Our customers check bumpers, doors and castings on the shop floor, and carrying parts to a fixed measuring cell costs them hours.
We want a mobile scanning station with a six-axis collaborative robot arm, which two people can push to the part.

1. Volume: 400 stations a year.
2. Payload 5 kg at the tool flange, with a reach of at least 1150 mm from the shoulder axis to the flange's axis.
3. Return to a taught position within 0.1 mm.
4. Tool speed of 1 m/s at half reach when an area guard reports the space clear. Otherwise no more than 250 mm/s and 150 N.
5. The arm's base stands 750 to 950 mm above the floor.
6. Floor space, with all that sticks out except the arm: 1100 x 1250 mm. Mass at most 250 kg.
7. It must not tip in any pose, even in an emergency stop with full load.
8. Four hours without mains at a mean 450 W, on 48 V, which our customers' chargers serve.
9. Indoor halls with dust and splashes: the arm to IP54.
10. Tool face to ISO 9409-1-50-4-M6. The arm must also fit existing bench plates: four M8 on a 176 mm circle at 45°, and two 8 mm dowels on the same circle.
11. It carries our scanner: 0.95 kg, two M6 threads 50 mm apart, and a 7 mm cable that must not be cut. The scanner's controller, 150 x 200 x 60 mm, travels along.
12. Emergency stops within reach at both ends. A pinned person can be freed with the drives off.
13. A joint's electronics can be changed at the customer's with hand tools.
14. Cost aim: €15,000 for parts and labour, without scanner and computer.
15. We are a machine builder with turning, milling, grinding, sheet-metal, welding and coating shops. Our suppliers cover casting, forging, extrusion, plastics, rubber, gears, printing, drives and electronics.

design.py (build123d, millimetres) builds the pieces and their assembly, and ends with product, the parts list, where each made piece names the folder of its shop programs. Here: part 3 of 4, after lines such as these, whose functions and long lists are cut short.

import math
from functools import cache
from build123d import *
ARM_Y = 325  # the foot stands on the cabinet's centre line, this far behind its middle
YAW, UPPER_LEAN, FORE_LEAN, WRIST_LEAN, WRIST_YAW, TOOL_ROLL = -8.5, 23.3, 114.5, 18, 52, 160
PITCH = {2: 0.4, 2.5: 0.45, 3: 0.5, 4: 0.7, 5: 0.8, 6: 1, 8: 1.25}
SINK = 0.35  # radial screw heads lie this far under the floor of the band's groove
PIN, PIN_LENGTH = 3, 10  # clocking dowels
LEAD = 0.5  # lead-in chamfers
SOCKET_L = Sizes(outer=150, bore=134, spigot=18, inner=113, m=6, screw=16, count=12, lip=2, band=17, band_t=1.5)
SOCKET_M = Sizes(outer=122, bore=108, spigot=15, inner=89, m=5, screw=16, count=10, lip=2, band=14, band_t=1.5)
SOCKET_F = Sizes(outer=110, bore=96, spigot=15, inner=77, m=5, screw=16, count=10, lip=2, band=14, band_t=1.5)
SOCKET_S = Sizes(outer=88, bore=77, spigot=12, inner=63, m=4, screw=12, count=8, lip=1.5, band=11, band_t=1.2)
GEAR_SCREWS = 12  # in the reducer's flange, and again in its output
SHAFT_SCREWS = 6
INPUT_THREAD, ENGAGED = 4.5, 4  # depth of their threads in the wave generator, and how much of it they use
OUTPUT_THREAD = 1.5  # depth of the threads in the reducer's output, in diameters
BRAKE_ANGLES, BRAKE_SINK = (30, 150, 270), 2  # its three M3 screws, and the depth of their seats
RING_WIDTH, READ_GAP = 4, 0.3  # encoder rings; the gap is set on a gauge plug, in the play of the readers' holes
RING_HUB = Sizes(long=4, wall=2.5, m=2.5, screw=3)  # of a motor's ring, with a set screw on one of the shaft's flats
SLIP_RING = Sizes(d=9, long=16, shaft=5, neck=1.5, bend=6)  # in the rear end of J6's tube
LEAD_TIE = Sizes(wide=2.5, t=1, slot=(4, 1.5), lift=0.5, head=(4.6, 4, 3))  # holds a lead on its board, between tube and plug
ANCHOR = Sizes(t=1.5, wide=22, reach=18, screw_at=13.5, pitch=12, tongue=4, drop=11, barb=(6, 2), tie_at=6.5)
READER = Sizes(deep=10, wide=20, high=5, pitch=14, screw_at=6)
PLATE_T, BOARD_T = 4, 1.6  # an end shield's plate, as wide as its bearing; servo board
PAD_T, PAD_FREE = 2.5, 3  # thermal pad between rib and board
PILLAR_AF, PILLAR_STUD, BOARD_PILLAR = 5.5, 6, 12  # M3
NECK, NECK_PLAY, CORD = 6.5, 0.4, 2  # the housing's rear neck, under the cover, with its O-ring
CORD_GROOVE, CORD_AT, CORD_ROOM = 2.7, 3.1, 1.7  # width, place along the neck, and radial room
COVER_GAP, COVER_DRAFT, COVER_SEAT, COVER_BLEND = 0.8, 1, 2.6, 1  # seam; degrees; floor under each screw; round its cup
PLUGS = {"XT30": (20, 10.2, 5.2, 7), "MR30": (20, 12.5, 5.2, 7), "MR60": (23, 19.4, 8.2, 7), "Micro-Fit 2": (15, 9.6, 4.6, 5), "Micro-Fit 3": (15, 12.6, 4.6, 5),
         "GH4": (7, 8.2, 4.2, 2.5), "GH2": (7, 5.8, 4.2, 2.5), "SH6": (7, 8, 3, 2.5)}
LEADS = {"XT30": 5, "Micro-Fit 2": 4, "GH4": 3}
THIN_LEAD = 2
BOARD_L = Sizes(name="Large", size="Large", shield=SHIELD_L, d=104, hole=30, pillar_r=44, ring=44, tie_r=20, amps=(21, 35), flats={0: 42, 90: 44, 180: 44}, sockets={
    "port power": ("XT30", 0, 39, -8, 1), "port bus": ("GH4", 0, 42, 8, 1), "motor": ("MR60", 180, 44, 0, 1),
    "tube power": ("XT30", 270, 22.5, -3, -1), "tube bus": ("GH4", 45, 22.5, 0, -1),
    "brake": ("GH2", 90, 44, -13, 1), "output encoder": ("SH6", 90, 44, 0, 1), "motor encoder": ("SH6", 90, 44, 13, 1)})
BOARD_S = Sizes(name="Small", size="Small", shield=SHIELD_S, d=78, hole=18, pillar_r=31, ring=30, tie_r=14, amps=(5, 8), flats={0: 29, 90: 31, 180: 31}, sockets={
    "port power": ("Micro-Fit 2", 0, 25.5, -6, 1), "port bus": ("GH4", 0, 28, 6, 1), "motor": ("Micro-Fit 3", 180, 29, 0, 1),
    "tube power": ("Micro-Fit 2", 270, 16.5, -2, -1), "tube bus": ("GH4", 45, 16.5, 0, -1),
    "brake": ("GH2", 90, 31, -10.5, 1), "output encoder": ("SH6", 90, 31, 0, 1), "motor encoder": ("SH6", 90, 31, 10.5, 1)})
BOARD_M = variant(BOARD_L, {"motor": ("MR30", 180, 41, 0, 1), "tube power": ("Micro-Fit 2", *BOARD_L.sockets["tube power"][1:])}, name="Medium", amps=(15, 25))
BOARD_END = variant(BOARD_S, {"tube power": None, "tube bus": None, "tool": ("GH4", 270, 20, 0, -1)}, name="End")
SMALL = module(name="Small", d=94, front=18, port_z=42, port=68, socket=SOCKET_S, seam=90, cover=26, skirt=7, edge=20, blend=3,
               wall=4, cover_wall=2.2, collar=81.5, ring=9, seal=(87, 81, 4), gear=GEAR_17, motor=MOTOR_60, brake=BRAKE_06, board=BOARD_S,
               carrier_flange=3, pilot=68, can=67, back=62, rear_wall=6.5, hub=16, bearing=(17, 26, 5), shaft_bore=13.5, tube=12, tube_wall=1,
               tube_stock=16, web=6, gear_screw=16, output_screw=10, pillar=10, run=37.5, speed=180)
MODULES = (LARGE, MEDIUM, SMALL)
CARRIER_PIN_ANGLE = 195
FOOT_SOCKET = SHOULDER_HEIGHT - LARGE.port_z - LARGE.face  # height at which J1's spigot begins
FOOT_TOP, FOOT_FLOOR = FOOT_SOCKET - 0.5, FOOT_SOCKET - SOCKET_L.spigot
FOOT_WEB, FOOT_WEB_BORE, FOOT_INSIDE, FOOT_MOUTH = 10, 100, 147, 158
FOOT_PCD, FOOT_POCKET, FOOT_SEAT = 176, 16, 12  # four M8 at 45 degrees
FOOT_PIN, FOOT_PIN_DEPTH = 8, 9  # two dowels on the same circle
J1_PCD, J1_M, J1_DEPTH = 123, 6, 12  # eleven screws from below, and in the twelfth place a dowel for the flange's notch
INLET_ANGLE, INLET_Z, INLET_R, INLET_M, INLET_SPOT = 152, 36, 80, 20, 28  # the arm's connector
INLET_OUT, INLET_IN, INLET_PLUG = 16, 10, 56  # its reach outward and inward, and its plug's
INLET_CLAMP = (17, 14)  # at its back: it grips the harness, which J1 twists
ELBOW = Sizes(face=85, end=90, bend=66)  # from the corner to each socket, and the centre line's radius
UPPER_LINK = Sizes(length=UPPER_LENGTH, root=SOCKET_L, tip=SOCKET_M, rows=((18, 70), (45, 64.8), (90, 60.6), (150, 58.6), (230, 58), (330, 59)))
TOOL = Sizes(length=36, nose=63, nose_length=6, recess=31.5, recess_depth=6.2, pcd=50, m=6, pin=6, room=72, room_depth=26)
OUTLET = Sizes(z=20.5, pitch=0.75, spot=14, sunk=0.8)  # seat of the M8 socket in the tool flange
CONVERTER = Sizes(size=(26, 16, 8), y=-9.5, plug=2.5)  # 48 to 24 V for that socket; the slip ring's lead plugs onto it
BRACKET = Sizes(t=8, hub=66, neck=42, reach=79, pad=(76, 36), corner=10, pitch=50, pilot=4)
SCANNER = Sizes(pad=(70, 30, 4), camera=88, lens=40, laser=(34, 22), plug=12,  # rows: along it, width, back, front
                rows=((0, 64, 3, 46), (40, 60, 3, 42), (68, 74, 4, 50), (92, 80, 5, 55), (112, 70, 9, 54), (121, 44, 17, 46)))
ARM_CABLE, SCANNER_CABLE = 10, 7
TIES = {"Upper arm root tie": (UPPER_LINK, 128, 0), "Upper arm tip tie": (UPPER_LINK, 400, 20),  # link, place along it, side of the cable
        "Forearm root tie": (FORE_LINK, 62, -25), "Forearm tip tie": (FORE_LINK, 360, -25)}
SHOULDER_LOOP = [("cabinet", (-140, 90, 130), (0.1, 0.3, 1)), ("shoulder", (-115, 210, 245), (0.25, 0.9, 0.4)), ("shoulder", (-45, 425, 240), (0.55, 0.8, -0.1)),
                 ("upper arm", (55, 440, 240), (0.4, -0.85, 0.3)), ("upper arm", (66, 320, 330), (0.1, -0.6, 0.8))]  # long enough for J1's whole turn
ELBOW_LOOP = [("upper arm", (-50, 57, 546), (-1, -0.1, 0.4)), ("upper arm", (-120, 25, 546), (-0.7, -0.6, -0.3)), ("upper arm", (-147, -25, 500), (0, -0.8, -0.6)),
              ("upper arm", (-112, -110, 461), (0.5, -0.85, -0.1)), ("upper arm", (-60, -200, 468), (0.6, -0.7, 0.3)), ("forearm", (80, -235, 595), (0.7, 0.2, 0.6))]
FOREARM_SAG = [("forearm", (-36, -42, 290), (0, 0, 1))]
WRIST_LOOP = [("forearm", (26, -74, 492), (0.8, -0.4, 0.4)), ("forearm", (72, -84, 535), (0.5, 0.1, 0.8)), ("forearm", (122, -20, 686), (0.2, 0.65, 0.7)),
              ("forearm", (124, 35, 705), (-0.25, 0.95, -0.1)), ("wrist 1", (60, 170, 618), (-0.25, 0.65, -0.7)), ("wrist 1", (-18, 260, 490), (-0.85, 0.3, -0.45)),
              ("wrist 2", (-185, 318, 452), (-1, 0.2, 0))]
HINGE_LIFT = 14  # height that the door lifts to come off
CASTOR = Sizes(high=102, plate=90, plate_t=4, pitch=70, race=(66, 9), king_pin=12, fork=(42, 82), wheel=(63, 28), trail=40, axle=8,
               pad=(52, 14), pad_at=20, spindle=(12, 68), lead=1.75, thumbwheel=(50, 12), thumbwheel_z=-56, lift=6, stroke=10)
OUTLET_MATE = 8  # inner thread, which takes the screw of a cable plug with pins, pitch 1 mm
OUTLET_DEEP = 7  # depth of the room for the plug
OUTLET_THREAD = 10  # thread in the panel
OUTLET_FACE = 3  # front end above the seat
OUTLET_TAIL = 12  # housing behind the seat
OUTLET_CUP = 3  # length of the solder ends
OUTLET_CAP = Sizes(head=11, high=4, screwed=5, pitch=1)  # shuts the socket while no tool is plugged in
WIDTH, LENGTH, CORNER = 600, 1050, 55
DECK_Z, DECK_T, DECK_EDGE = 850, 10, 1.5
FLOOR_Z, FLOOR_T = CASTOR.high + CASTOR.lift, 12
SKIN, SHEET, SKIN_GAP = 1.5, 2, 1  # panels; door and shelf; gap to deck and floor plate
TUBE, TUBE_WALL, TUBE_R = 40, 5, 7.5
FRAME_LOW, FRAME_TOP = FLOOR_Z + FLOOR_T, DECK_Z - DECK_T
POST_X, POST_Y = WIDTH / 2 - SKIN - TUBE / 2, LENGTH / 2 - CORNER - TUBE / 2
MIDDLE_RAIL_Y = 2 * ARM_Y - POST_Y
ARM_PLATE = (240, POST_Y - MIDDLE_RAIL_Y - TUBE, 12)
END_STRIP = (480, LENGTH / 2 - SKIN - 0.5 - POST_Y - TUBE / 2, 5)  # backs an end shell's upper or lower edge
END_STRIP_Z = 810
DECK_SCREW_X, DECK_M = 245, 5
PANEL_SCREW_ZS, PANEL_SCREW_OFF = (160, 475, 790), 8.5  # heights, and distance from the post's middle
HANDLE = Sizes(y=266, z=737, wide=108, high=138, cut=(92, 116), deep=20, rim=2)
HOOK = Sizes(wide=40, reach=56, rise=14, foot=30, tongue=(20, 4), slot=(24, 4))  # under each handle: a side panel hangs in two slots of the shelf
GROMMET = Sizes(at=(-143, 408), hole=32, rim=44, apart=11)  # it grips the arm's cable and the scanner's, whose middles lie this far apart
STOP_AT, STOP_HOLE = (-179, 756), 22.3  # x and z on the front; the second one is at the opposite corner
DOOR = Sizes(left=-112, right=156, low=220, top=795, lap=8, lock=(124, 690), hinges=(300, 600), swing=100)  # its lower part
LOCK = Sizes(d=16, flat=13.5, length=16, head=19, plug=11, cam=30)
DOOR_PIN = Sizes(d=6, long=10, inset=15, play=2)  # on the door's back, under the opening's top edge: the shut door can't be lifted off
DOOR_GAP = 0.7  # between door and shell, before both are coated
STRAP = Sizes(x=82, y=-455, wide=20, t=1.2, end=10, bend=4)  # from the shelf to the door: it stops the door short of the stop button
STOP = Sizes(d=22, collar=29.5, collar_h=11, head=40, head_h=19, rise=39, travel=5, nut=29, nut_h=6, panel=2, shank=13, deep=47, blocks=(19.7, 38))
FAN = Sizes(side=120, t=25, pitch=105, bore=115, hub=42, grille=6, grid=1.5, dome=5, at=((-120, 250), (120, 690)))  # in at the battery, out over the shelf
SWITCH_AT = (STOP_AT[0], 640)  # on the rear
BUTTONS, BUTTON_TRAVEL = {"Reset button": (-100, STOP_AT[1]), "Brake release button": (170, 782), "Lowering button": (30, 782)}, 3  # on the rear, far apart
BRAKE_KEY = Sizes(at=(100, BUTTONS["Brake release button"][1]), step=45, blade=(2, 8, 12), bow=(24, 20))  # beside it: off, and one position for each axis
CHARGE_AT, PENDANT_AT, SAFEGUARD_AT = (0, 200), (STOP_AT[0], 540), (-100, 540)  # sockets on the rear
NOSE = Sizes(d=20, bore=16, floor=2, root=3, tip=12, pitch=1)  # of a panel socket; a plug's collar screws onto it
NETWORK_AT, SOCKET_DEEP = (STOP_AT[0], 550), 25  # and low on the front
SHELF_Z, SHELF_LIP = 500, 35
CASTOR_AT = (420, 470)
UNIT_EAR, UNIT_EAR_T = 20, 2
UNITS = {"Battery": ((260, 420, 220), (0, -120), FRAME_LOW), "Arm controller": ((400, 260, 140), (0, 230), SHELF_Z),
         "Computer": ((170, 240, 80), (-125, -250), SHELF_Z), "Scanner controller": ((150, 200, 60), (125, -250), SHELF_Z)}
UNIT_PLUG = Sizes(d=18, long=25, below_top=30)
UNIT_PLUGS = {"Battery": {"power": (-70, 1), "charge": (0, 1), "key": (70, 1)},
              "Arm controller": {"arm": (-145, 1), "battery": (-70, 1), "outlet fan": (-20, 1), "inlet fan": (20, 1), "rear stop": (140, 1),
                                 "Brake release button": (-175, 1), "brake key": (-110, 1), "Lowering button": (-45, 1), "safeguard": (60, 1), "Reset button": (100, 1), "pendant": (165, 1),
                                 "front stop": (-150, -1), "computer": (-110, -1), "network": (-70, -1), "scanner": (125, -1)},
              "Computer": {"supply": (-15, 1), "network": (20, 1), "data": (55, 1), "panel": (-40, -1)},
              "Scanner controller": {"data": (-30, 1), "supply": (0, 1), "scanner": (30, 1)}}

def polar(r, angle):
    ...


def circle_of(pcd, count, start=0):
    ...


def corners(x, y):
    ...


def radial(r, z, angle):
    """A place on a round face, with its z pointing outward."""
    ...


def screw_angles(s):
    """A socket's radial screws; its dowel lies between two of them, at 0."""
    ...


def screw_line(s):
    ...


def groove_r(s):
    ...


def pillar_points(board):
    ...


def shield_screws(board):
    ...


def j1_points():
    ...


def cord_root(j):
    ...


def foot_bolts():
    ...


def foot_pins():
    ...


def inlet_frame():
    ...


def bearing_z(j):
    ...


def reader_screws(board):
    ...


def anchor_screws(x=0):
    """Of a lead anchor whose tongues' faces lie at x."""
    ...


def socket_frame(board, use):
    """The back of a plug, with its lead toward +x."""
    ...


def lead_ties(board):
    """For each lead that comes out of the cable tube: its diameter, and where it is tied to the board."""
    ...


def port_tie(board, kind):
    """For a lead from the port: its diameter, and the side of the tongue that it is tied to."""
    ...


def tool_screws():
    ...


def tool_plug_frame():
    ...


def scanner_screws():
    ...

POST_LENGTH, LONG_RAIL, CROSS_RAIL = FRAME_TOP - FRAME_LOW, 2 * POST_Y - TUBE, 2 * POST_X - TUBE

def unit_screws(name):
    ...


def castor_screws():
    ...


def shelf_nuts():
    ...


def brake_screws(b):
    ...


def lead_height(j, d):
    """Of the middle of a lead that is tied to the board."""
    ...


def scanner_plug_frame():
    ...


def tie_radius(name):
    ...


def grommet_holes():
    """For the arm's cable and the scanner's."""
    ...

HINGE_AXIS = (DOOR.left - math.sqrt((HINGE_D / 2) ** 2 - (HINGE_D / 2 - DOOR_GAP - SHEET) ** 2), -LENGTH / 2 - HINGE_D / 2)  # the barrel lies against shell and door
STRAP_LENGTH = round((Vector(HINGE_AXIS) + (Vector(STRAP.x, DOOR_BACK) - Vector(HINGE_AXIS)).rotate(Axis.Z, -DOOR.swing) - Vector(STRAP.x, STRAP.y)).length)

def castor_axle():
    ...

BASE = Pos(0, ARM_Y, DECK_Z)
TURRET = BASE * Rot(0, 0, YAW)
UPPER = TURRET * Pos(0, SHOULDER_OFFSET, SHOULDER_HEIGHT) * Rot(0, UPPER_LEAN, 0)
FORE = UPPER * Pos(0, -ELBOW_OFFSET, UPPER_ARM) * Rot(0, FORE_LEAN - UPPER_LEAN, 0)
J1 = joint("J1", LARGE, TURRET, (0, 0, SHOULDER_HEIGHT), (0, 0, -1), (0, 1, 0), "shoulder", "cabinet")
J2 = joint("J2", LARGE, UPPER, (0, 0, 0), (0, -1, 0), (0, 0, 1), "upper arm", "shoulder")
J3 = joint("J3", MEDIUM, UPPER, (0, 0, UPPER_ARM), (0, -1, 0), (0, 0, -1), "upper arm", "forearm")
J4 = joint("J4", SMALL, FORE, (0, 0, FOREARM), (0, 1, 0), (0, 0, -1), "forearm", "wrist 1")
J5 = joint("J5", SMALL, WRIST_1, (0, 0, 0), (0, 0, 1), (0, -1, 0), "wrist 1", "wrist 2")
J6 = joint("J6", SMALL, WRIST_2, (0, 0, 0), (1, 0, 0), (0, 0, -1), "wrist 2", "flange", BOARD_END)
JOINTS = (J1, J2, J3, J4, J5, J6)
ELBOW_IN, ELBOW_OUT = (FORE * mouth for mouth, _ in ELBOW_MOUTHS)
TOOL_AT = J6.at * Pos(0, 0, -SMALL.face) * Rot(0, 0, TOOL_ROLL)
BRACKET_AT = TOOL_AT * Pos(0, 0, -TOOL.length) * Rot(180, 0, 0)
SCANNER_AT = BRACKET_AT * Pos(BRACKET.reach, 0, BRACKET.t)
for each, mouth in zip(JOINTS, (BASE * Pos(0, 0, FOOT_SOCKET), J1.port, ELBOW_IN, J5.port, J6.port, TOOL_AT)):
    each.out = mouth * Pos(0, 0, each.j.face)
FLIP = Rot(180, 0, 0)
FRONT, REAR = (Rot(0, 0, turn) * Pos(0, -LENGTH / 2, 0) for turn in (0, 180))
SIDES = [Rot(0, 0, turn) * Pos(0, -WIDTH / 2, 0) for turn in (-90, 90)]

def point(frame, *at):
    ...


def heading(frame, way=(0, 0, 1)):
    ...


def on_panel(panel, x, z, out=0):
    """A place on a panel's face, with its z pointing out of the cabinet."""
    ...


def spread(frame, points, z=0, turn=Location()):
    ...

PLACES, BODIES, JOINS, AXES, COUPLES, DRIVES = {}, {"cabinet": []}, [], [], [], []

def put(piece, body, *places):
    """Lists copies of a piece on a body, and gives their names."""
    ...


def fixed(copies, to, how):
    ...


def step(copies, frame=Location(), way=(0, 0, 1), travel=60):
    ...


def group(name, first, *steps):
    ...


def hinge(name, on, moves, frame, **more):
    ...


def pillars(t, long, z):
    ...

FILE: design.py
def build_cartridge(t):
    """Reducer, motor, brake and the motor's encoder ring are put together on the bench."""
    j, g, size, shared, at = t.j, t.j.gear, t.j.name, t.board.size, t.at

    def up(z):
        return at * Pos(0, 0, z)

    carrier = put(f"{size} motor carrier", t.case, at)
    stack = fixed(put(f"{size} motor stator", t.case, up(j.stator_z)), carrier, "glue")
    windings = put(f"{size} motor windings", t.case, up(j.stator_z))
    shaft = put(f"{size} motor shaft", t.rotor, at)
    rotor = fixed(put(f"{size} motor rotor", t.rotor, up(j.rotor_z)), shaft, "glue")
    reducer = put(f"{size} reducer case", t.case, at) + put(f"{size} reducer output", t.driven, t.out) + put(f"{size} wave generator", t.rotor, at)
    bearing = fixed(put(f"{shared} bearing inner ring", t.rotor, up(bearing_z(j))), shaft, "press") + put(f"{shared} bearing outer ring", t.case, up(bearing_z(j)))
    set_screw = at * radial(j.flats / 2 + RING_HUB.screw, j.motor_ring_z + RING_HUB.long / 2, 90)

    hinge(t.rotor, t.case, t.rotor, at)
    COUPLES.append({"follows": t.rotor, "drive": t.name, "ratio": g.ratio if t in (J1, J2) else -g.ratio, "between": [reducer[2], reducer[1]], "unit": True})
    DRIVES.append({"joint": t.name, "by": stack + rotor, "rated": j.rated, "peak": j.peak, "speed": j.speed, "brake": True})
    return [
        group(f"{t.name} stator", carrier, step(stack + windings, at, (0, 0, -1), 90)),
        group(f"{t.name} shaft", shaft, step(rotor, at, travel=90)),
        group(f"{t.name} drive", reducer, step([f"@{t.name} shaft"], at),
              step(put(f"{size} shaft screw, thread lock", t.rotor, *spread(at, circle_of(g.in_pcd, SHAFT_SCREWS), j.hub_z)), at, travel=90),
              step([f"@{t.name} stator"], at, travel=130), step(bearing, at),
              step(put(f"{size} brake", t.case, up(j.back)) + put(f"{size} brake disc", t.rotor, up(j.back)), at),
              step(put(f"{size} brake screw, thread lock", t.case, *spread(at, brake_screws(j.brake), j.back + j.brake.length - BRAKE_SINK)), at),
              step(put(f"{shared} motor encoder ring", t.rotor, up(j.motor_ring_z)), at),
              step(put("Ring set screw, thread lock", t.rotor, set_screw), set_screw))]


def build_shield(t):
    """The end shield gets its readers, its lead anchor, its thermal pad and the board's pillars on the bench."""
    j, at, top = t.j, t.at, t.j.plate_z + PLATE_T
    shield, reader = put(f"{t.board.size} end shield", t.case, at * Pos(0, 0, j.back)), at * Pos(0, j.board.ring / 2 + READ_GAP, j.plate_z)
    pad = put(f"{t.board.size} thermal pad", t.case, at * Pos(j.board.shield.rib_x, 0, j.board_z - PAD_T))
    t.anchor_at = at * Pos(j.board.shield.anchor_x, 0, j.plate_z)
    t.anchor = put("Lead anchor", t.case, t.anchor_at)
    return group(f"{t.name} shield", shield, step(t.anchor, at, (0, 0, -1)),
                 step(put("Anchor screw, thread lock", t.case, *spread(t.anchor_at, anchor_screws(), -ANCHOR.t, FLIP)), at, (0, 0, -1)),
                 step(put("Motor encoder reader", t.case, reader * Pos(0, 0, -READER.high)), at, (0, 0, -1)),
                 step(put("Output encoder reader", t.case, reader * Pos(0, 0, PLATE_T)), at),
                 step(put("Reader screw, thread lock", t.case, *spread(at, reader_screws(j.board), top + READER.high)), at),
                 pillars(t, BOARD_PILLAR, top), step(fixed(pad, shield, "glue"), at))


def build_joint(t):
    """Places a joint's pieces, and gives the groups in which it is built on the bench. It comes apart again without breaking a bond."""
    j, g, size, shared, at, back = t.j, t.j.gear, t.j.name, t.board.size, t.at, (0, 0, -1)
    on_board, tube_end = at * Pos(0, 0, j.board_z + BOARD_T), t.out * Pos(0, 0, j.tube_to)
    t.housing, flange = put(f"{size} housing", t.case, at), put(f"{size} output flange", t.driven, t.out)
    tube = fixed(put(f"{size} cable tube", t.driven, t.out), flange, "glue")
    front_ring, rear_ring = fixed(put(f"{shared} cable ring", t.driven, t.out * Pos(0, 0, j.tube_from) * FLIP, tube_end), tube, "press")
    board = put(f"{t.board.name} servo board", t.case, at * Pos(0, 0, j.board_z))
    # Only the socket is soldered; its plug, which is crimped to the lead and pulls out, is drawn in one piece with it
    plugs = [name for use, (kind, *_) in t.board.sockets.items() for name in put(f"{kind} connector", t.case, on_board * socket_frame(t.board, use))]
    # The harness goes through the bare tube, one plug after the other; then the slit bushes go round it, and it is tied down.
    ties = [fixed(put(f"Lead tie {d}", t.case, on_board * place), board, "tie") for d, place in lead_ties(t.board)]
    wiring = [step([front_ring], at, back), step([rear_ring], at)]
    if t is J6:
        shaft = put("Slip ring shaft", t.case, at * Pos(0, 0, j.tube_to) * Rot(0, 0, t.board.sockets["tool"][1]))
        wiring.append(step(fixed(put("Slip ring case", t.driven, tube_end), [rear_ring], "press") + shaft, at))
        fixed(ties[0], shaft, "tie")
    # The port's leads are tied through the open port, before the next spigot goes in.
    benches = [*build_cartridge(t), build_shield(t)]
    for d, side in (port_tie(t.board, kind) for kind in ("power", "bus")):
        ties.append(fixed(put(f"Port tie {d}", t.case, t.anchor_at * Pos(0, side, -ANCHOR.tie_at)), t.anchor, "tie"))
    return [
        *benches,
        group(f"{t.name} output", flange, step(tube, at)),
        group(f"{t.name} board", board, step(fixed(plugs, board, "solder"), at)),
        group(t.name, t.housing, socket_dowel(t.port, j.socket, t.housing, t.case),
              step(fixed(put("Clocking dowel", t.case, at * Pos(*polar(g.pcd / 2, CARRIER_PIN_ANGLE), LEAD)), t.housing, "press"), at, back),
              step([f"@{t.name} drive"], at, back, 160),
              step(put(f"{size} reducer screw, thread lock", t.case, *spread(at, circle_of(g.pcd, GEAR_SCREWS), -g.flange, FLIP)), at, back),
              step(fixed(put(f"{size} lip seal", t.case, at * Pos(0, 0, LEAD - j.front)), t.housing, "press"), at, back),
              step([f"@{t.name} output"], at, back, 180),
              step(put(f"{size} output screw, thread lock", t.driven, *spread(t.out, circle_of(g.out_pcd, GEAR_SCREWS), -g.out - j.web, FLIP)), at, back),
              step([f"@{t.name} shield"], at, travel=100),
              step(put(f"{shared} shield screw, thread lock", t.case, *spread(at, shield_screws(j.board), j.plate_z + PLATE_T)), at, travel=100),
              step(put(f"{shared} tube bearing inner ring", t.driven, t.out * Pos(0, 0, j.plate_z)) + put(f"{shared} tube bearing outer ring", t.case, at * Pos(0, 0, j.plate_z)), at),
              step(put(f"{shared} output encoder ring", t.driven, t.out * Pos(0, 0, j.output_ring_z)), at),
              step(put(f"{shared} ring nut, thread lock", t.driven, t.out * Pos(0, 0, j.nut_z)), at),
              step([f"@{t.name} board"], at), pillars(t, j.pillar, j.board_z + BOARD_T),
              *wiring, *[{"put": tie, "in_place": "tied"} for tie in ties])]


def close_joint(t):
    j, size = t.j, t.j.name
    return [{"put": put(f"{size} O-ring", t.case, t.at * Pos(0, 0, j.seam + CORD_AT)), "in_place": "opened"},
            step(put(f"{size} cover", t.case, t.at * Pos(0, 0, j.seam)), t.at),
            step(put("Cover screw, nylon patch", t.case, *spread(t.at, pillar_points(j.board), j.boss_z + COVER_SEAT)), t.at)]


def socket_dowel(mouth, s, owner, body):
    """A socket's dowel is pressed in while the socket is empty."""
    dowel = mouth * radial(groove_r(s) - SINK, -screw_line(s), 0)
    return step(fixed(put("Clocking dowel", body, dowel * FLIP), owner, "press"), dowel, travel=20)


def close_socket(mouth, s, body, band):
    """Radial screws and band of a socket whose spigot is in."""
    screws = [mouth * radial(groove_r(s) - SINK, -screw_line(s), a) for a in screw_angles(s)]
    return [*[step(put(f"Radial screw M{s.m}, thread lock", body, place), place, travel=25) for place in screws],
            {"put": put(band, body, mouth * Pos(0, 0, 0.1 - s.lip - s.band)), "in_place": "opened"}]


def build_arm():
    """The whole arm is built and wired on the bench, from its foot outward."""
    benches = [each for t in JOINTS for each in build_joint(t)]
    foot, elbow, tool = put("Foot", "cabinet", BASE), put("Elbow", "forearm", FORE), put("Tool flange", "flange", TOOL_AT)
    inlet, outlet, down = BASE * inlet_frame(), TOOL_AT * tool_plug_frame(), (0, 0, -1)
    converter = fixed(put("Tool converter", "flange", TOOL_AT * Pos(0, CONVERTER.y, -TOOL.room_depth)), tool, "glue")
    socket = [name for part in ("shell", "insert", "contacts") for name in put(f"Tool socket {part}", "flange", outlet)]
    fixed(socket[1:2], socket, "glue")  # it comes potted in its shell
    benches += [group("foot", foot, step(fixed(put("Clocking dowel", "cabinet", BASE * Pos(J1_PCD / 2, 0, FOOT_FLOOR - PIN_LENGTH / 2)), foot, "press"))),
                group("elbow", elbow, socket_dowel(ELBOW_IN, SOCKET_M, elbow, "forearm"), socket_dowel(ELBOW_OUT, SOCKET_F, elbow, "forearm")),
                group("tool flange", tool, socket_dowel(TOOL_AT, SOCKET_S, tool, "flange"), step(socket, outlet, travel=25), step(converter, TOOL_AT),
                      step(put("Tool socket cap", "flange", outlet), outlet, travel=25))]
    steps = [step(["@foot"], way=down),
             step(put("Foot screw, thread lock", "cabinet", *spread(BASE, j1_points(), FOOT_FLOOR - FOOT_WEB, FLIP)), way=down, travel=110),
             step(put("Foot socket", "cabinet", inlet), inlet),
             step(["@J2"], J1.port), *close_socket(J1.port, SOCKET_L, J1.case, "Shoulder band"),
             step(put("Upper arm", "upper arm", J2.port), J2.port), *close_socket(J2.port, SOCKET_L, J2.case, "Upper arm band"),
             step(["@J3"], J2.port), *close_socket(J3.port, SOCKET_M, J3.case, "Elbow band"),
             step(["@elbow"], J3.at, down), *close_socket(ELBOW_IN, SOCKET_M, "forearm", "Elbow band"),
             step(put("Forearm", "forearm", ELBOW_OUT), ELBOW_OUT), *close_socket(ELBOW_OUT, SOCKET_F, "forearm", "Forearm band")]
    for t in (J4, J5, J6):
        steps += [step([f"@{t.name}"], t.port, down), *close_socket(t.port, SOCKET_S, t.case, "Wrist band")]
    steps += [step(["@tool flange"], TOOL_AT, down), *close_socket(TOOL_AT, SOCKET_S, "flange", "Wrist band")]
    return [*benches, group("arm", ["@J1"], *steps, *[each for t in JOINTS for each in close_joint(t)])]


def mount_tool():
    bracket = put("Scanner bracket", "flange", BRACKET_AT)
    dowel = put("Tool dowel", "flange", BRACKET_AT * Pos(TOOL.pcd / 2, 0, -TOOL.pin))
    return [group("scanner", put("Scanner", "flange", SCANNER_AT) + put("Scanner window", "flange", SCANNER_AT), step(bracket, BRACKET_AT, (0, 0, -1)),
                  step(put("Tool screw, thread lock", "flange", *spread(BRACKET_AT, scanner_screws(), 0, FLIP)), BRACKET_AT, (0, 0, -1)),
                  step(fixed(dowel, bracket, "press"), BRACKET_AT, (0, 0, -1))),
            step(["@scanner"], BRACKET_AT), step(put("Tool screw, thread lock", "flange", *spread(BRACKET_AT, tool_screws(), BRACKET.t)), BRACKET_AT)]


def tie_frame(name):
    link, along, side = TIES[name]
    return ("upper arm", J2.port * Pos(0, 0, along) * Rot(0, 0, side)) if link is UPPER_LINK else ("forearm", ELBOW_OUT * Pos(0, 0, along) * Rot(0, 0, side))


def tie_on():
    ties = [fixed(put(name, *tie_frame(name)), ["Upper arm-1" if link is UPPER_LINK else "Forearm-1"], "tie") for name, (link, *_) in TIES.items()]
    return [{"put": tie, "in_place": "tied"} for tie in ties]


def weld_frame():
    here, rail_z = Location(), FRAME_TOP - TUBE / 2
    floor = put("Floor plate", "cabinet", Pos(0, 0, FLOOR_Z))
    floor_sheet = fixed(put("Floor sheet", "cabinet", Pos(0, 0, FLOOR_Z)), floor, "weld")
    posts = fixed(put("Post", "cabinet", *[Pos(x, y, FRAME_LOW) * Rot(0, 0, 180 * (x < 0)) for x, y in corners(POST_X, POST_Y)]), floor, "weld")
    longs = put("Long rail", "cabinet", *[Pos(x, LONG_RAIL / 2, rail_z) * Rot(90, 0, 0) for x in (POST_X, -POST_X)])
    across = [Location(Plane((-CROSS_RAIL / 2, y, rail_z), x_dir=(0, -1, 0), z_dir=(1, 0, 0))) * Rot(0, 0, 180) for y in (POST_Y, -POST_Y, MIDDLE_RAIL_Y)]
    crosses, middle = put("Cross rail", "cabinet", *across[:2]), put("Middle rail", "cabinet", across[2])
    plate = put("Arm plate", "cabinet", Pos(0, ARM_Y, FRAME_TOP - ARM_PLATE[2]))
    shelf = put("Shelf", "cabinet", Pos(0, 0, SHELF_Z))
    nuts = fixed(put("Clinch nut", "cabinet", *spread(here, shelf_nuts(), SHELF_Z - SHEET, FLIP)), shelf, "press")
    strip_y = POST_Y + TUBE / 2 + END_STRIP[1] / 2
    strips = put("End strip", "cabinet", *[Pos(0, end * strip_y, z) for z in (FRAME_LOW, END_STRIP_Z) for end in (1, -1)])
    for rail, ends in ((shelf[0], posts), (floor[0], strips[:2]), (crosses[0], strips[2:3]), (crosses[1], strips[3:]),
                       (longs[0], (posts[0], posts[3])), (longs[1], posts[1:3]), (crosses[0], posts[:2]), (crosses[1], posts[2:]),
                       (middle[0], longs), (plate[0], (middle[0], crosses[0]))):
        fixed(ends, [rail], "weld")
    return [{"put": floor}, step(floor_sheet, way=(0, 0, -1)), step(posts, here), group("shelf", shelf, step(nuts, way=(0, 0, -1))), step(["@shelf"], travel=POST_LENGTH),
            step(strips[:2], here), step(longs, here), step(crosses, here), step(strips[2:], here), step(middle, here), step(plate, here)]


def fit_undercarriage():
    castors, down = [], (0, 0, -1)
    for k, (x, y) in enumerate(corners(*CASTOR_AT), 1):
        at = Pos(x, y, FLOOR_Z) * Rot(0, 0, 180 * (x < 0))
        fork, wheel, pad, nut = (put(f"Castor {part}", f"{part} {k}", at) for part in ("fork", "wheel", "pad", "thumbwheel"))
        castors.append(step(put("Castor plate", "cabinet", at) + fork + wheel + pad + nut, way=down))
        hinge(f"swivel {k}", "cabinet", f"fork {k}", at)
        hinge(f"wheel {k}", f"fork {k}", f"wheel {k}", at * castor_axle())
        spindle = at * Pos(CASTOR.pad_at, 0, CASTOR.thumbwheel_z)  # its thread locks itself
        hinge(f"thumbwheel {k}", f"fork {k}", f"thumbwheel {k}", spindle, range=[-round(360 * CASTOR.stroke / CASTOR.lead), 0])
        AXES.append({"name": f"pad {k}", "type": "slide", "on": f"fork {k}", "moves": f"pad {k}", "at": point(spindle), "axis": heading(spindle), "range": [0, CASTOR.stroke]})
        COUPLES.append({"follows": f"pad {k}", "drive": f"thumbwheel {k}", "ratio": -CASTOR.lead / 360, "between": pad + nut})
    return [*castors, step(put("Castor screw, thread lock", "cabinet", *spread(Location(), castor_screws(), FLOOR_Z - CASTOR.plate_t, FLIP)), way=down, travel=110)]

def fit_units():
    steps = []
    for name, (_, (x, y), z) in UNITS.items():
        steps += [{"put": put(name, "cabinet", Pos(x, y, z)), "path": [[0, 0, 25], [math.copysign(WIDTH, x), 0, 0]]},
                  step(put("Panel screw", "cabinet", *spread(Location(), unit_screws(name), z + UNIT_EAR_T)), travel=30)]
    return steps


def nut_frame(at):
    return at * Pos(0, 0, STOP.panel - SKIN)


def fit_control(name, at, knob, moving):
    """A 22 mm control goes through its hole; its nut and its contacts follow from inside."""
    return [step(put(f"{name} body", "cabinet", at) + put(f"{name} {knob}", moving, at), at),
            step(put(f"{name} nut", "cabinet", nut_frame(at)), at, (0, 0, -1)), step(put(f"{name} contacts", "cabinet", at), at, (0, 0, -1))]


def fit_stop(panel, name):
    at = on_panel(panel, *STOP_AT)
    steps = fit_control("Emergency stop button", at, "head", name)
    AXES.append({"name": name, "type": "slide", "on": "cabinet", "moves": name, "at": point(at), "axis": heading(at, (0, 0, -1)), "range": [0, STOP.travel],
                 "holds_by": steps[0]["put"]})
    return steps


def fit_button(name):
    at, body = on_panel(REAR, *BUTTONS[name]), name.lower()
    AXES.append({"name": body, "type": "slide", "on": "cabinet", "moves": body, "at": point(at), "axis": heading(at, (0, 0, -1)), "range": [0, BUTTON_TRAVEL]})
    return fit_control(name, at, "cap", body)


def fit_socket(name, at):
    return [step(put(name, "cabinet", at), at), step(put(f"{name} nut", "cabinet", nut_frame(at)), at, (0, 0, -1))]


def build_front():
    shell = put("Front shell", "cabinet", FRONT)
    door = put("Door", "door", on_panel(FRONT, 0, 0, DOOR_GAP))
    pins = [on_panel(FRONT, HINGE_AXIS[0], z) for z in DOOR.hinges]
    lower, upper = fixed(put("Hinge pin half", "cabinet", *pins), shell, "weld"), fixed(put("Hinge door half", "door", *pins), door, "weld")
    lock, out = on_panel(FRONT, *DOOR.lock, DOOR_GAP + SHEET), (0, -1, 0)
    barrel = put("Cam lock barrel", "door", lock) + put("Cam lock plug", "lock", lock)
    hinge("door", "cabinet", "door", Pos(*HINGE_AXIS, DOOR.hinges[0]) * FLIP, range=[0, DOOR.swing], after={"lock": 90}, holds_by="hand")  # open, it comes off its pins once the strap is unscrewed
    hinge("lock", "door", "lock", lock, range=[0, 90], holds_by=barrel)
    halves = [step([half, ring], FRONT, out) for half, ring in zip(lower, put("Hinge ring", "cabinet", *pins))]
    keeper = put("Door pin", "door", on_panel(FRONT, DOOR.left + DOOR.lap + DOOR_PIN.inset, DOOR.top - DOOR.lap - DOOR_PIN.play - DOOR_PIN.d / 2, DOOR_GAP) * FLIP)
    hang = {"put": ["@door"], "turn": {"at": [*HINGE_AXIS, 0], "axis": [0, 0, -1], "angle": 90}, "path": [[0, 0, HINGE_LIFT + 2], [0, -40, 0]]}
    return [group("door", door, step(upper, FRONT, (-1, 0, 0)), step(fixed(keeper, door, "weld"), FRONT, (0, 1, 0))),
            group("front", shell, *halves, hang, *fit_strap(), step(barrel, lock),
                  step(put("Cam lock nut", "door", lock * Pos(0, 0, -SHEET) * FLIP), lock, (0, 0, -1)), step(put("Cam lock cam", "lock", lock), lock, (0, 0, -1)),
                  *fit_stop(FRONT, "front stop"), *fit_socket("Network socket", on_panel(FRONT, *NETWORK_AT)))]


def build_rear():
    shell, switch, inward = put("Rear shell", "cabinet", REAR), on_panel(REAR, *SWITCH_AT), (0, 0, -1)
    steps = fit_control("Main switch", switch, "knob", "main switch")
    hinge("main switch", "cabinet", "main switch", switch, range=[-90, 0], holds_by=steps[0]["put"])
    key = on_panel(REAR, *BRAKE_KEY.at)
    chooser = fit_control("Brake key switch", key, "key", "brake key")
    hinge("brake key", "cabinet", "brake key", key, range=[-len(JOINTS) * BRAKE_KEY.step, 0], holds_by=chooser[0]["put"])
    steps += [*chooser, *fit_stop(REAR, "rear stop"), *[each for name in BUTTONS for each in fit_button(name)], *fit_socket("Charging socket", on_panel(REAR, *CHARGE_AT))]
    for name, at in (("Pendant", on_panel(REAR, *PENDANT_AT)), ("Safeguard", on_panel(REAR, *SAFEGUARD_AT))):
        steps += [*fit_socket(f"{name} socket", at), step(put(f"{name} bridging plug", "cabinet", at), at)]
    for (x, z), name in zip(FAN.at, ("inlet fan", "outlet fan")):
        at, screws = on_panel(REAR, x, z), corners(FAN.pitch / 2, FAN.pitch / 2)
        fan = at * Pos(0, 0, -SKIN - FAN.t) if name == "inlet fan" else at * Pos(0, 0, -SKIN) * FLIP
        hinge(name, "cabinet", name, fan)
        steps += [step(put("Fan frame", "cabinet", fan) + put("Fan rotor", name, fan), at, inward), step(put("Fan guard", "cabinet", at), at),
                  step(put("Fan screw", "cabinet", *spread(at, screws, FAN.grille)), at), step(put("Fan grid", "cabinet", at * Pos(0, 0, -SKIN - FAN.t) * FLIP), at, inward),
                  step(put("Fan nut", "cabinet", *spread(at, screws, -SKIN - FAN.t - FAN.grid, FLIP)), at, inward)]
    return [group("rear", shell, *steps)]


def fit_strap():
    """The strap's outer end is screwed to the door; its inner end follows once the front is on."""
    on_door = on_panel(FRONT, STRAP.x, SHELF_Z, DOOR_GAP + SHEET)
    return [step(put("Door strap", "cabinet", Pos(STRAP.x, 0, SHELF_Z)), on_door, (0, 0, -1), 120), step(put("Panel screw", "door", on_door), on_door, travel=30),
            {"put": put("Strap nut", "door", on_door * Pos(0, 0, -SHEET - STRAP.t) * FLIP), "path": [[0, 10, 0], [0, 0, 25], [0, 120, 0]]}]


def close_cabinet():
    out, strap_screw = (0, -1, 0), put("Panel screw", "cabinet", Pos(STRAP.x, STRAP.y, SHELF_Z + STRAP.t))
    steps = [step(["@front"], FRONT, out, 120), {"put": strap_screw, "path": [[0, 0, 30], [0, 50, 0], [WIDTH, 0, 0]]}, step(["@rear"], REAR, out, 120)]
    for k, side in enumerate(SIDES, 1):
        panel = put("Side panel", "cabinet", side)
        handles = fixed(put("Flush handle", "cabinet", *[on_panel(side, y, HANDLE.z) for y in (-HANDLE.y, HANDLE.y)]), panel, "snap")
        screws = [on_panel(side, end * POST_Y + off, z) for end in (-1, 1) for off in (-PANEL_SCREW_OFF, PANEL_SCREW_OFF) for z in PANEL_SCREW_ZS]
        hooks = fixed(put("Panel hook", "cabinet", *[side * Pos(y, SKIN, SHELF_Z) for y in (-HANDLE.y, HANDLE.y)]), panel, "weld")
        steps += [group(f"side {k}", panel, step(hooks, side, (0, 1, 0)), step(handles, side, out)),
                  {"put": [f"@side {k}"], "path": [[0, 0, HOOK.tongue[1] + 0.5], heading(side, (0, -2 * HOOK.reach, 0))]},
                  step(put("Panel screw", "cabinet", *screws), side, out, 30)]
    return steps


def fit_deck():
    deck, here = put("Deck", "cabinet", Pos(0, 0, FRAME_TOP)), Location()
    return [step(deck), step(put("Deck screw, thread lock", "cabinet", *spread(here, corners(DECK_SCREW_X, POST_Y), DECK_Z))),
            step(fixed(put("Foot dowel", "cabinet", *spread(BASE, foot_pins(), -FOOT_PIN)), deck, "press")),
            step(fixed(put("Grommet", "cabinet", Pos(*GROMMET.at, DECK_Z)), deck, "snap"))]


def mount_arm():
    """The finished arm is set on two dowels and bolted down from above; each bolt comes into its pocket from the side."""
    inlet = BASE * inlet_frame()
    bolts = [{"put": put("Foot bolt, thread lock", "cabinet", BASE * Pos(x, y, FOOT_SEAT)), "path": [[0, 0, 65], [x, y, 0]]} for x, y in foot_bolts()]
    return [step(["@arm"]), *bolts, step(put("Foot plug", "cabinet", inlet), inlet, travel=20)]


ORDER = [*weld_frame(), *fit_undercarriage(), *fit_units(), *fit_deck(), *build_arm(), *mount_arm(),
         *mount_tool(), *tie_on(), *build_front(), *build_rear(), *close_cabinet()]

# Near the ends of J2's and J3's travel the arm would meet the cabinet or itself; the controller's zones, which its safety monitor guards, keep it out of these, and are not listed
for each, travel, drawn in ((J1, 180, YAW), (J2, 135, UPPER_LEAN), (J3, 150, FORE_LEAN - UPPER_LEAN), (J4, 180, 0), (J5, 180, 0), (J6, 360, 0)):
    carrying, carried = (each.driven, each.case) if each in (J1, J2) else (each.case, each.driven)
    hinge(each.name, carrying, carried, each.at, range=[-travel - drawn, travel - drawn])


# ================================================================ cables
def run(body, frame, path, bend):
    """Points and headings of a cable along straight lines with rounded corners."""
    points = [Vector(point(frame, *corner)) for corner in path]
    ways = [(b - a).normalized() for a, b in zip(points, points[1:])]
    marks = [(points[0], ways[0])]
    for corner, before, after in zip(points[1:], ways, ways[1:]):
        cut = bend * math.tan(math.radians(before.get_angle(after)) / 2)
        marks += [(corner - before * cut, before), (corner + after * cut, after)]
    marks.append((points[-1], ways[-1]))
    return [[body, tuple(p), tuple(way)] for k, (p, way) in enumerate(marks) if k == 0 or (p - marks[k - 1][0]).length > 0.5]


def backward(through):
    return [[body, p, tuple(-v for v in way)] for body, p, way in through[::-1]]


def cable(d, through, finish="black rubber"):
    return {"d": d, "finish": finish, "through": through}


def plug_end(t, use, d):
    """The frame of a plug's azimuth; and the radius, offset and height at which its lead leaves it."""
    kind, azimuth, r, side, _ = t.board.sockets[use]
    return t.at * Rot(0, 0, azimuth), r, side, t.j.board_z + BOARD_T + PLUGS[kind][2] - d / 2


def core(t, kind):
    """Diameter of a harness bundle, and its offset from the axis in a port."""
    d = LEADS[t.board.sockets[f"port {kind}"][0]]
    return d, -0.55 * d if kind == "power" else 2.6


def tube_run(t, kind):
    """From the plug, under its tie and down into the cable tube; the joint's twist spreads from here to the next board."""
    plug, azimuth, r, side, _ = t.board.sockets[f"tube {kind}"]
    d, off = LEADS[plug], 0 if kind == "power" else t.j.tube / 4 - t.j.tube_wall / 2
    z = lead_height(t.j, d)
    return run(t.case, t.at * Rot(0, 0, azimuth), [(r, side, z), (off, side, z), (off, side, z - 3 * d)], 3 * d)


def port_run(t, kind):
    """From the plug, down the anchor's tongue under its tie, and out through the port."""
    (d, near), (_, tied), j = core(t, kind), port_tie(t.board, kind), t.j
    frame, r, side, z = plug_end(t, f"port {kind}", d)
    x = t.board.shield.anchor_x + d / 2
    return run(t.case, frame, [(r, side, z), (x, tied, z), (x, tied, j.plate_z - ANCHOR.drop - 2), (j.run, near, j.port_z), (j.port, near, j.port_z)], 3 * d)


def harness(kind):
    """From the foot's socket to J6, board by board."""
    large, small = core(J1, kind), core(J4, kind)
    foot = run("cabinet", BASE * Rot(0, 0, INLET_ANGLE), [(INLET_R - INLET_IN - INLET_CLAMP[1], large[1], INLET_Z), (0, large[1], INLET_Z), (0, large[1], FOOT_SOCKET)], 40)
    elbow = run("forearm", FORE, [(small[1], ELBOW.face, 0), (small[1], 0, 0), (small[1], 0, ELBOW.end)], ELBOW.bend)
    colour = "red rubber" if kind == "power" else "purple rubber"
    return [cable(large[0], foot + backward(tube_run(J1, kind)), colour), cable(large[0], port_run(J1, kind) + backward(tube_run(J2, kind)), colour),
            cable(large[0], port_run(J2, kind) + backward(port_run(J3, kind)), colour), cable(small[0], tube_run(J3, kind) + elbow + backward(port_run(J4, kind)), colour),
            cable(small[0], tube_run(J4, kind) + backward(port_run(J5, kind)), colour), cable(small[0], tube_run(J5, kind) + backward(port_run(J6, kind)), colour)]


def tool_leads():
    """Supply and RS-485: from J6's board to the slip ring, from the slip ring to the converter's plug, and on to the tool's socket."""
    (kind, azimuth, r, _, _), (long, _, high) = BOARD_END.sockets["tool"], CONVERTER.size
    z, plug_z = lead_height(SMALL, LEADS[kind]), high + PLUGS[kind][2] / 2 - TOOL.room_depth
    tail = OUTLET.sunk + OUTLET_TAIL + OUTLET_CUP - SOCKET_S.outer / 2
    runs = [run(J6.case, J6.at * Rot(0, 0, azimuth), [(r, 0, z), (BOARD_END.tie_r + LEAD_TIE.wide, 0, z)], 0),
            run("flange", TOOL_AT, [(0, 0, SMALL.face + SMALL.tube_to - SLIP_RING.long), (0, 0, plug_z), (0, CONVERTER.y + CONVERTER.plug, plug_z)], 3 * THIN_LEAD),
            run("flange", TOOL_AT, [(-long / 2, CONVERTER.y / 2, high / 2 - TOOL.room_depth), (tail, -THIN_LEAD, -OUTLET.z)], 0),
            run("flange", TOOL_AT, [(-long / 2, CONVERTER.y / 4, high / 2 - TOOL.room_depth), (tail, THIN_LEAD, -OUTLET.z)], 0)]
    return [cable(THIN_LEAD, through, f"{colour} rubber") for through, colour in zip(runs, ("black", "black", "red", "purple"))]


def joint_leads(t):
    """From motor, brake and both encoder readers to their plugs."""
    j, m = t.j, t.j.motor
    frame, r, _, z = plug_end(t, "motor", m.lead)
    out, reader = r + 3 * m.lead, j.board.ring / 2 + READ_GAP + READER.deep
    path = [(m.lead_r, 0, j.stator_z + m.stack + m.ends), (m.lead_r, 0, j.back + 8), (out, 0, j.board_z - 18), (out, 0, z), (r, 0, z)]
    leads, brake_side = [cable(m.lead, run(t.case, frame, path, 3 * m.lead), "orange rubber")], j.board.sockets["brake"][3]
    for use, (x, y, low) in (("brake", (math.sqrt((j.brake.od / 2) ** 2 - brake_side ** 2), brake_side, j.back + j.brake.length / 2)),
                             ("output encoder", (reader, 0, j.plate_z + PLATE_T + READER.high / 2)), ("motor encoder", (reader, 7, j.plate_z - READER.high / 2))):
        frame, r, side, z = plug_end(t, use, THIN_LEAD)
        out = r + 3 * THIN_LEAD
        leads.append(cable(THIN_LEAD, run(t.case, frame, [(x, y, low), (out, y, low), (out, side, z), (r, side, z)], 3 * THIN_LEAD), "grey rubber"))
    return leads


def unit_plug(name, use, out=0):
    """The end of a unit's plug, or a point so far out from it."""
    ((_, long, high), (x, y), z), (at, end) = UNITS[name], UNIT_PLUGS[name][use]
    return x + at, y + end * (long / 2 + UNIT_PLUG.long + out), z + high - UNIT_PLUG.below_top


def cabinet_wiring():
    def plug(name, use, out):
        return [unit_plug(name, use), unit_plug(name, use, out)]

    def behind(panel, at, deep, out):
        return [point(on_panel(panel, *at), 0, 0, -deep - more) for more in (0, out)]

    def wire(d, start, end, *between):
        return cable(d, run("cabinet", Location(), [*start, *between, *end[::-1]], 3 * d))

    control, gap = "Arm controller", WIDTH / 2 - TUBE / 2
    entry = tuple(a + b for a, b in zip(GROMMET.at, grommet_holes()[0]))
    inlet = [point(BASE * inlet_frame(), 0, 0, INLET_PLUG), (*entry, DECK_Z + INLET_Z)]
    key = behind(REAR, SWITCH_AT, STOP.deep, 75)
    wires = [wire(10, plug("Battery", "power", 375), plug(control, "battery", 105)), wire(6, plug("Battery", "charge", 180), behind(REAR, CHARGE_AT, SOCKET_DEEP, 120)),
             wire(4, plug("Battery", "key", 80), key, (gap, key[1][1], unit_plug("Battery", "key")[2]), (gap, *key[1][1:])),
             wire(5, behind(REAR, STOP_AT, STOP.deep, 35), plug(control, "rear stop", 55)), wire(5, behind(FRONT, STOP_AT, STOP.deep, 450), plug(control, "front stop", 70)),
             wire(6, plug(control, "computer", 65), plug("Computer", "supply", 55)), wire(5, plug("Computer", "data", 30), plug("Scanner controller", "data", 50)),
             wire(5, plug(control, "scanner", 65), plug("Scanner controller", "supply", 65)), wire(5, plug(control, "network", 55), plug("Computer", "network", 65)),
             *[wire(5, behind(REAR, at, STOP.deep, 35), plug(control, name, 55)) for name, at in BUTTONS.items()],
             wire(6, behind(REAR, BRAKE_KEY.at, STOP.deep, 35), plug(control, "brake key", 55)), wire(6, behind(REAR, SAFEGUARD_AT, SOCKET_DEEP, 30), plug(control, "safeguard", 30)),
             wire(7, behind(REAR, PENDANT_AT, SOCKET_DEEP, 30), plug(control, "pendant", 30)), wire(5, behind(FRONT, NETWORK_AT, SOCKET_DEEP, 30), plug("Computer", "panel", 30)),
             wire(ARM_CABLE, inlet, plug(control, "arm", 45), (*entry, DECK_Z - 110), (*unit_plug(control, "arm", 45)[:2], DECK_Z - 170))]
    for (x, z), use, way in zip(FAN.at, ("inlet fan", "outlet fan"), (1, -1)):
        rim = [point(on_panel(REAR, x, z + way * (FAN.side / 2 + more)), 0, 0, -SKIN - FAN.t / 2) for more in (0, 20)]
        wires.append(wire(3, rim, plug(control, use, 110)))
    return wires


def scanner_cable():
    """Out of the deck, up the far side of the upper arm, round the elbow and along the forearm, with a loop for the wrist."""
    def tied(name):
        body, frame = tie_frame(name)
        return [body, point(frame, tie_radius(name) + SCANNER_CABLE / 2 + 0.2, 0, 0), heading(frame)]

    def free(frame, marks):
        return [[body, point(frame, *at), tuple(Vector(heading(frame, way)).normalized())] for body, at, way in marks]

    (x, y), under = (a + b for a, b in zip(GROMMET.at, grommet_holes()[1])), FRAME_TOP - 70
    start = unit_plug("Scanner controller", "scanner", 65)
    plug = SCANNER_AT * scanner_plug_frame()
    return cable(SCANNER_CABLE, [
        *run("cabinet", Location(), [unit_plug("Scanner controller", "scanner"), start, (*start[:2], under), (x + 90, y, under), (x, y, under), (x, y, DECK_Z)], 30),
        *free(TURRET, SHOULDER_LOOP), tied("Upper arm root tie"), tied("Upper arm tip tie"),
        *free(UPPER, ELBOW_LOOP), tied("Forearm root tie"), *free(FORE, FOREARM_SAG), tied("Forearm tip tie"),
        *free(FORE, WRIST_LOOP), ["flange", point(plug, 0, 0, 2 * SCANNER.plug), heading(plug, (0, 0, -1))]])


# ================================================================ the list of pieces
WHITE, GREY, CREAM = "#e9e8e4", "#a6a5a1", "#e3e1da"
CAST = "aluminium A356"
BAR, STEEL, PANEL = "aluminium 6061-T6", "mild steel S235", "steel DC01"


def made(folder, material, finish):
    return {"folder": folder, "material": material, "finish": finish}


def bought(what, material, finish, grams, threads=(), **more):
    return {"bought": what, "material": material, "finish": finish, "grams": grams, **({"threads": list(threads)} if threads else {}), **more}


def threads(m, points, start, end, male=False, pitch=None):
    return [{"male": male, "d": m, "pitch": pitch or PITCH[m], "from": [x, y, start], "to": [x, y, end]} for x, y in points]


def thread(m, start, end, male=False, pitch=None):
    return threads(m, [(0, 0)], start, end, male, pitch)


def joint_pieces(j):
    g, m, b, s, size, folder = j.gear, j.motor, j.brake, j.board.shield, j.name, j.name.lower()
    reducer = f"{g.series}strain wave reducer, hollow unit {g.size}, {g.ratio} to 1, {g.rated} N m, bore {g.bore}, with a pilot on its output"
    motor = f"frameless torque motor {m.od} x {m.stack}, bore {m.bore}, {m.torque} N m, 48 V, {m.per_amp} N m/A"
    brake = f"slim spring-applied brake {b.torque} N m, 48 V {b.watts} W, {b.od} x {b.length}, hub with two flats"
    bearing, shared = {25: "BEARING 6805", 17: "BEARING 6803"}[j.bearing[0]], j.board.size
    thin, hub = "thin section ball bearing {}-ZZ, {} x {} x {}".format(s.code, *s.bearing), RING_HUB
    set_thread = {"male": False, "d": hub.m, "pitch": PITCH[hub.m], "from": [0, j.ring_bore / 2 + hub.wall, hub.long / 2], "to": [0, j.ring_bore / 2, hub.long / 2]}
    return {
        f"{size} housing": made(f"{folder}_housing", CAST, f"{WHITE} paint"),
        f"{size} cover": made(f"{folder}_cover", "PC-ABS", f"{WHITE} plastic"),
        f"{size} motor carrier": made(f"{folder}_carrier", BAR, "aluminium"),
        f"{size} motor shaft": made(f"{folder}_shaft", "steel C45", "steel"),
        f"{size} output flange": made(f"{folder}_flange", "aluminium 7075-T6", "grey anodised aluminium"),
        f"{size} cable tube": made(f"{folder}_tube", BAR, "aluminium"),
        f"{size} reducer case": bought(reducer, "alloy steel", "grey steel", g.grams[0]),
        f"{size} reducer output": bought(reducer, "bearing steel", "bright steel", g.grams[1], threads(g.m, circle_of(g.out_pcd, GEAR_SCREWS), -g.out, OUTPUT_THREAD * g.m - g.out)),
        f"{size} wave generator": bought(reducer, "alloy steel", "bright steel", g.grams[2], threads(g.in_m, circle_of(g.in_pcd, SHAFT_SCREWS), g.input, g.input - INPUT_THREAD)),
        f"{size} motor stator": bought(motor, "laminated silicon steel", "steel", m.grams[0]),
        f"{size} motor windings": bought(motor, "copper, potted", "copper", m.grams[1]),
        f"{size} motor rotor": bought(motor, "steel ring with neodymium magnets", "nickel", m.grams[2]),
        f"{shared} bearing inner ring": {"bought": bearing}, f"{shared} bearing outer ring": {"bought": bearing},
        f"{size} brake": bought(brake, STEEL, "zinc steel", b.grams[0]),
        f"{size} brake disc": bought(brake, "steel hub with linings", "blackened steel", b.grams[1]),
        **{f"{shared} tube bearing {ring} ring": bought(thin, "bearing steel", "bright steel", round(j.tube / 7, 1)) for ring in ("inner", "outer")},
        f"{shared} end shield": made(f"{shared.lower()}_shield", BAR, "aluminium"),
        f"{shared} thermal pad": bought("soft thermal pad {} x {} x {}, 5 W/m K, insulating, one side adhesive".format(*s.rib, PAD_FREE), "silicone", "light blue rubber", round(math.prod(s.rib) / 110, 1)),
        f"{shared} motor encoder ring": bought(f"magnetic encoder ring {j.board.ring} x {j.ring_bore} x {RING_WIDTH}, with hub", "stainless steel 430", "blackened steel",
                                               round(j.board.ring ** 2 / 48), [set_thread]),
        f"{shared} output encoder ring": bought(f"absolute magnetic encoder ring {j.board.ring} x {j.tube} x {RING_WIDTH}", "stainless steel 430", "blackened steel", round(0.8 * j.board.ring)),
        f"{shared} ring nut, thread lock": bought("thin nut M{}x{}, hexagon {}, {} thick, brass".format(j.tube, s.pitch, *s.nut), "brass", "brass", round(j.tube ** 3 / 1700, 1),
                                                  thread(j.tube, 0, s.nut[1], False, s.pitch)),
        f"{shared} shield screw, thread lock": {"bought": f"ISO4762 M3x{s.screw}"},
        f"{size} lip seal": bought("slim rotary lip seal {1} x {0} x {2}, nbr".format(*j.seal), "rubber NBR", "black rubber", round(j.seal[0] / 12)),
        f"{shared} cable ring": bought(f"slit rubber cable bush for a {j.tube - 2 * j.tube_wall:g} mm bore", "rubber NBR", "black rubber", round(j.tube / 50, 1)),
        f"{size} O-ring": bought(f"O-ring {5 * int(cord_root(j) / 5)} x {CORD}, nbr 70", "rubber NBR", "black rubber", 1.5),
        f"{size} reducer screw, thread lock": {"bought": f"ISO4762 M{g.m}x{j.gear_screw}"},
        f"{size} output screw, thread lock": {"bought": f"ISO4762 M{g.m}x{j.output_screw}"},
        f"{size} shaft screw, thread lock": {"bought": f"ISO4762 M{g.in_m}x{j.hub + ENGAGED}"},
        f"{size} brake screw, thread lock": {"bought": f"ISO4762 M3x{b.screw}"}}


def control_pieces(name, what, contacts, knob, colour, grams=14):
    return {f"{name} body": bought(what, "PA6", "black plastic", 14, thread(STOP.d, -0.5, -STOP.shank, True, 1.5)), f"{name} {knob}": bought(what, "PA6", colour, grams),
            f"{name} nut": bought(what, "PA6", "grey plastic", 4, thread(STOP.d, -STOP.panel, -STOP.panel - STOP.nut_h, False, 1.5)),
            f"{name} contacts": bought(f"keyed contact block, {contacts}, 60 V 6 A", "PA6", "grey plastic", 28)}


def socket_pieces(name, what, nose=()):
    return {name: bought(what, "PA6", "black plastic", 20, [*thread(STOP.d, -0.5, -SOCKET_DEEP, True, 1.5), *nose]),
            f"{name} nut": bought(what, "PA6", "grey plastic", 4, thread(STOP.d, -STOP.panel, -STOP.panel - STOP.nut_h, False, 1.5))}


def bridged_pieces(name, what, pins, bridges):
    """A socket in the stop circuit, and the plug that stands in it while nothing else does."""
    return {**socket_pieces(f"{name} socket", f"panel socket 22 mm for {what}, {pins} pins, 30 V 1.5 A", thread(NOSE.d, NOSE.tip, NOSE.root, True, NOSE.pitch)),
            f"{name} bridging plug": bought(f"bridging plug with screw collar, {pins} pins, {bridges} bridged", "PA6", "yellow plastic", 16,
                                            thread(NOSE.d, NOSE.root + 2, NOSE.tip, False, NOSE.pitch))}


SCANNER_UNIT = "blue laser 3D scanner with two cameras, 24 V 20 W"
CASTOR_UNIT = "levelling castor, 63 x 28 nylon wheel, plate 90 x 90, rubber pad with 10 mm stroke, 500 kg"
OUTLET_UNIT = "circular connector M8 A, 4 pins, panel, front mount, 30 V, 3 A"
HINGE_UNIT = "weld-on bullet hinge 10 x 40, 12 kg a pair"
LOCK_UNIT = "cam lock 16 x 16, cam 30, cranked 12 forward"
FAN_UNIT = "axial fan 120 x 120 x 25, 24 V 4 W, 135 m3/h"
INLET_UNIT = "circular connector M20, 2 power and 5 signal pins, 60 V 30 A"
SLIP_RING_UNIT = f"capsule slip ring {SLIP_RING.d} x {SLIP_RING.long}, 4 ways of 2 A, 60 V, gold on gold"
PIECES = {
    **{name: entry for j in MODULES for name, entry in joint_pieces(j).items()},
    "Foot": made("foot", CAST, f"{GREY} paint"), "Upper arm": made("upper_arm", CAST, f"{WHITE} paint"),
    "Elbow": made("elbow", CAST, f"{WHITE} paint"), "Forearm": made("forearm", CAST, f"{WHITE} paint"),
    "Tool flange": made("tool_flange", BAR, "aluminium"), "Scanner bracket": made("scanner_bracket", BAR, "black anodised aluminium"),
    **{f"{b.name} servo board": made(f"{b.name.lower()}_board", "FR4", "green plastic") for b in (BOARD_L, BOARD_M, BOARD_S, BOARD_END)},
    "Shoulder band": made("large_band", "silicone", f"{WHITE} plastic"), "Upper arm band": made("large_band", "silicone", "#8c8a86 plastic"),
    "Elbow band": made("medium_band", "silicone", f"{WHITE} plastic"), "Forearm band": made("forearm_band", "silicone", "#8c8a86 plastic"),
    "Wrist band": made("small_band", "silicone", f"{WHITE} plastic"),
    **{name: made(name.lower().replace(" ", "_"), STEEL, f"{CREAM} paint") for name in ("Floor plate", "Post", "Long rail", "Cross rail", "Middle rail", "Arm plate", "End strip")},
    **{name: made(name.lower().replace(" ", "_"), PANEL, f"{CREAM} paint") for name in ("Front shell", "Rear shell", "Side panel", "Panel hook", "Door", "Shelf", "Floor sheet")},
    "Deck": made("deck", "aluminium 5052-H32", f"{CREAM} paint"), "Lead anchor": made("lead_anchor", PANEL, "zinc steel"),
    "Motor encoder reader": bought("magnetic encoder reader, 16 bit, SPI, 3.3 V", "zinc die casting", "zinc", 4,
                                   threads(2, [(side * READER.pitch / 2, READER.screw_at) for side in (-1, 1)], READER.high, 0)),
    "Output encoder reader": bought("absolute magnetic encoder reader, 19 bit, with a non-volatile turn counter, SPI, 3.3 V", "zinc die casting", "zinc", 4),
    **{f"Pillar {long}, thread lock": bought(f"male-female hexagon standoff M3 x {long} + 6, 5.5 across flats, brass", "brass", "brass", round(0.22 * long, 1),
                                thread(3, -0.75, -PILLAR_STUD, True) + thread(3, long, long - PILLAR_STUD)) for long in (BOARD_PILLAR, *[j.pillar for j in MODULES])},
    **{f"{kind} connector": bought(f"keyed plug and board socket {kind}, {amps}", "PA6", colour, grams) for kind, amps, colour, grams in (
        ("XT30", "15 A, 30 A at peak", "yellow plastic", 2), ("MR30", "15 A, 30 A at peak", "yellow plastic", 3), ("MR60", "30 A, 60 A at peak", "yellow plastic", 8),
        ("Micro-Fit 2", "8.5 A", "black plastic", 1.5), ("Micro-Fit 3", "8.5 A", "black plastic", 2),
        ("GH4", "1 A", "white plastic", 0.4), ("GH2", "1 A", "white plastic", 0.3), ("SH6", "1 A", "white plastic", 0.3))},
    "Foot socket": bought(f"{INLET_UNIT}, panel socket with a cable clamp at its back", "brass", "blackened steel", 48, thread(INLET_M, 0, -INLET_IN, True, 1.5)),
    "Foot plug": bought(f"{INLET_UNIT}, cable plug with locking collar", "PA6", "grey plastic", 45),
    "Tool socket shell": bought(OUTLET_UNIT, "brass, nickel plated", "nickel", 5,
                                thread(OUTLET_THREAD, 0, -OUTLET_TAIL, True, OUTLET.pitch) + thread(OUTLET_MATE, OUTLET_FACE, OUTLET_FACE - OUTLET_DEEP, False, OUTLET_CAP.pitch)),
    "Tool socket cap": bought("sealing screw cap for an M8 socket, IP67", "PA6", "black plastic", 0.6, thread(OUTLET_MATE, OUTLET_FACE, OUTLET_FACE - OUTLET_CAP.screwed, True, OUTLET_CAP.pitch)),
    "Tool socket insert": bought(OUTLET_UNIT, "PA66", "black plastic", 0.7), "Tool socket contacts": bought(OUTLET_UNIT, "brass, gold plated", "gold", 0.6),
    "Slip ring case": bought(SLIP_RING_UNIT, "PBT", "black plastic", 2), "Slip ring shaft": bought(SLIP_RING_UNIT, "PBT", "black plastic", 1),
    "Tool converter": bought("potted step-down converter 48 V to 24 V 1 A, with keyed plug, input fuse and current limit", "epoxy", "black plastic", 7),
    "Scanner": bought(SCANNER_UNIT, "aluminium", "#1d1c22 plastic", 930, threads(TOOL.m, [(x - BRACKET.reach, y) for x, y in scanner_screws()], 0, 10)),
    "Scanner window": bought(SCANNER_UNIT, "glass", "#2438c8 plastic", 20),
    **{name: bought("cable tie 3.6 x 450, nylon, 180 N", "PA66", "black plastic", 2, flexible=True) for name in TIES},
    **{f"{where} tie {d}": bought("cable tie 2.5 x 100, nylon, 80 N", "PA66", "black plastic", 0.2, flexible=True) for where in ("Lead", "Port") for d in LEADS.values()},
    "Grommet": bought("split rubber grommet with strain relief for cables of 10 and 7, 32 mm hole, 10 mm panel", "rubber", "black rubber", 14),
    "Flush handle": bought("snap-in flush handle 108 x 138", "ABS", "#26241f plastic", 40),
    **control_pieces("Emergency stop button", "emergency stop button 22 mm, 40 mm head, twist release", "2 NC", "head", "red plastic"),
    **control_pieces("Main switch", "panel selector switch 22 mm, 2 positions, maintained", "2 NO", "knob", "black plastic"),
    **control_pieces("Reset button", "industrial push button 22 mm, momentary, flush, lit 24 V", "1 NO with lamp", "cap", "blue plastic", 1),
    **control_pieces("Brake release button", "industrial push button 22 mm, momentary, with a guard collar", "2 NO", "cap", "yellow plastic", 1),
    **control_pieces("Lowering button", "industrial push button 22 mm, momentary, with a guard collar", "2 NO", "cap", "white plastic", 1),
    **control_pieces("Brake key switch", "key-operated step switch 22 mm, positions 0 to 6, maintained, the key comes out at 0 only", "4 poles, binary coded with parity", "key", "nickel"),
    **socket_pieces("Charging socket", "charging socket 22 mm, 3 pins, 60 V 15 A"),
    **bridged_pieces("Pendant", "a teach pendant", 17, "both stop channels"),
    **bridged_pieces("Safeguard", "an area scanner or light curtain", 8, "both protective-stop channels"),
    **socket_pieces("Network socket", "panel socket 22 mm, RJ45, Cat 6"),
    "Door pin": bought(f"weld pin ISO 13918 UT {DOOR_PIN.d} x {DOOR_PIN.long}", STEEL, f"{CREAM} paint", 2.2),
    "Hinge pin half": bought(HINGE_UNIT, STEEL, f"{CREAM} paint", 14.2), "Hinge door half": bought(HINGE_UNIT, STEEL, f"{CREAM} paint", 9),
    "Hinge ring": bought(HINGE_UNIT, "brass", "brass", 0.47),
    "Door strap": bought(f"polyester webbing check strap {STRAP.wide} x {STRAP_LENGTH} between two eyelets, 2 kN", "fabric", "black fabric", 12),
    "Cam lock barrel": bought(LOCK_UNIT, "zinc die-cast", "blackened steel", 10, thread(LOCK.d, 0, -LOCK.length, True, 1)),
    "Cam lock plug": bought(LOCK_UNIT, "zinc die-cast", "blackened steel", 8), "Cam lock cam": bought(LOCK_UNIT, "zinc steel", "zinc steel", 10),
    "Cam lock nut": bought(LOCK_UNIT, "zinc steel", "zinc steel", 2, thread(LOCK.d, 0, 2.5, False, 1)),
    "Fan frame": bought(FAN_UNIT, "PBT-GF30", "black plastic", 102), "Fan rotor": bought(FAN_UNIT, "PBT-GF30", "dark grey plastic", 70),
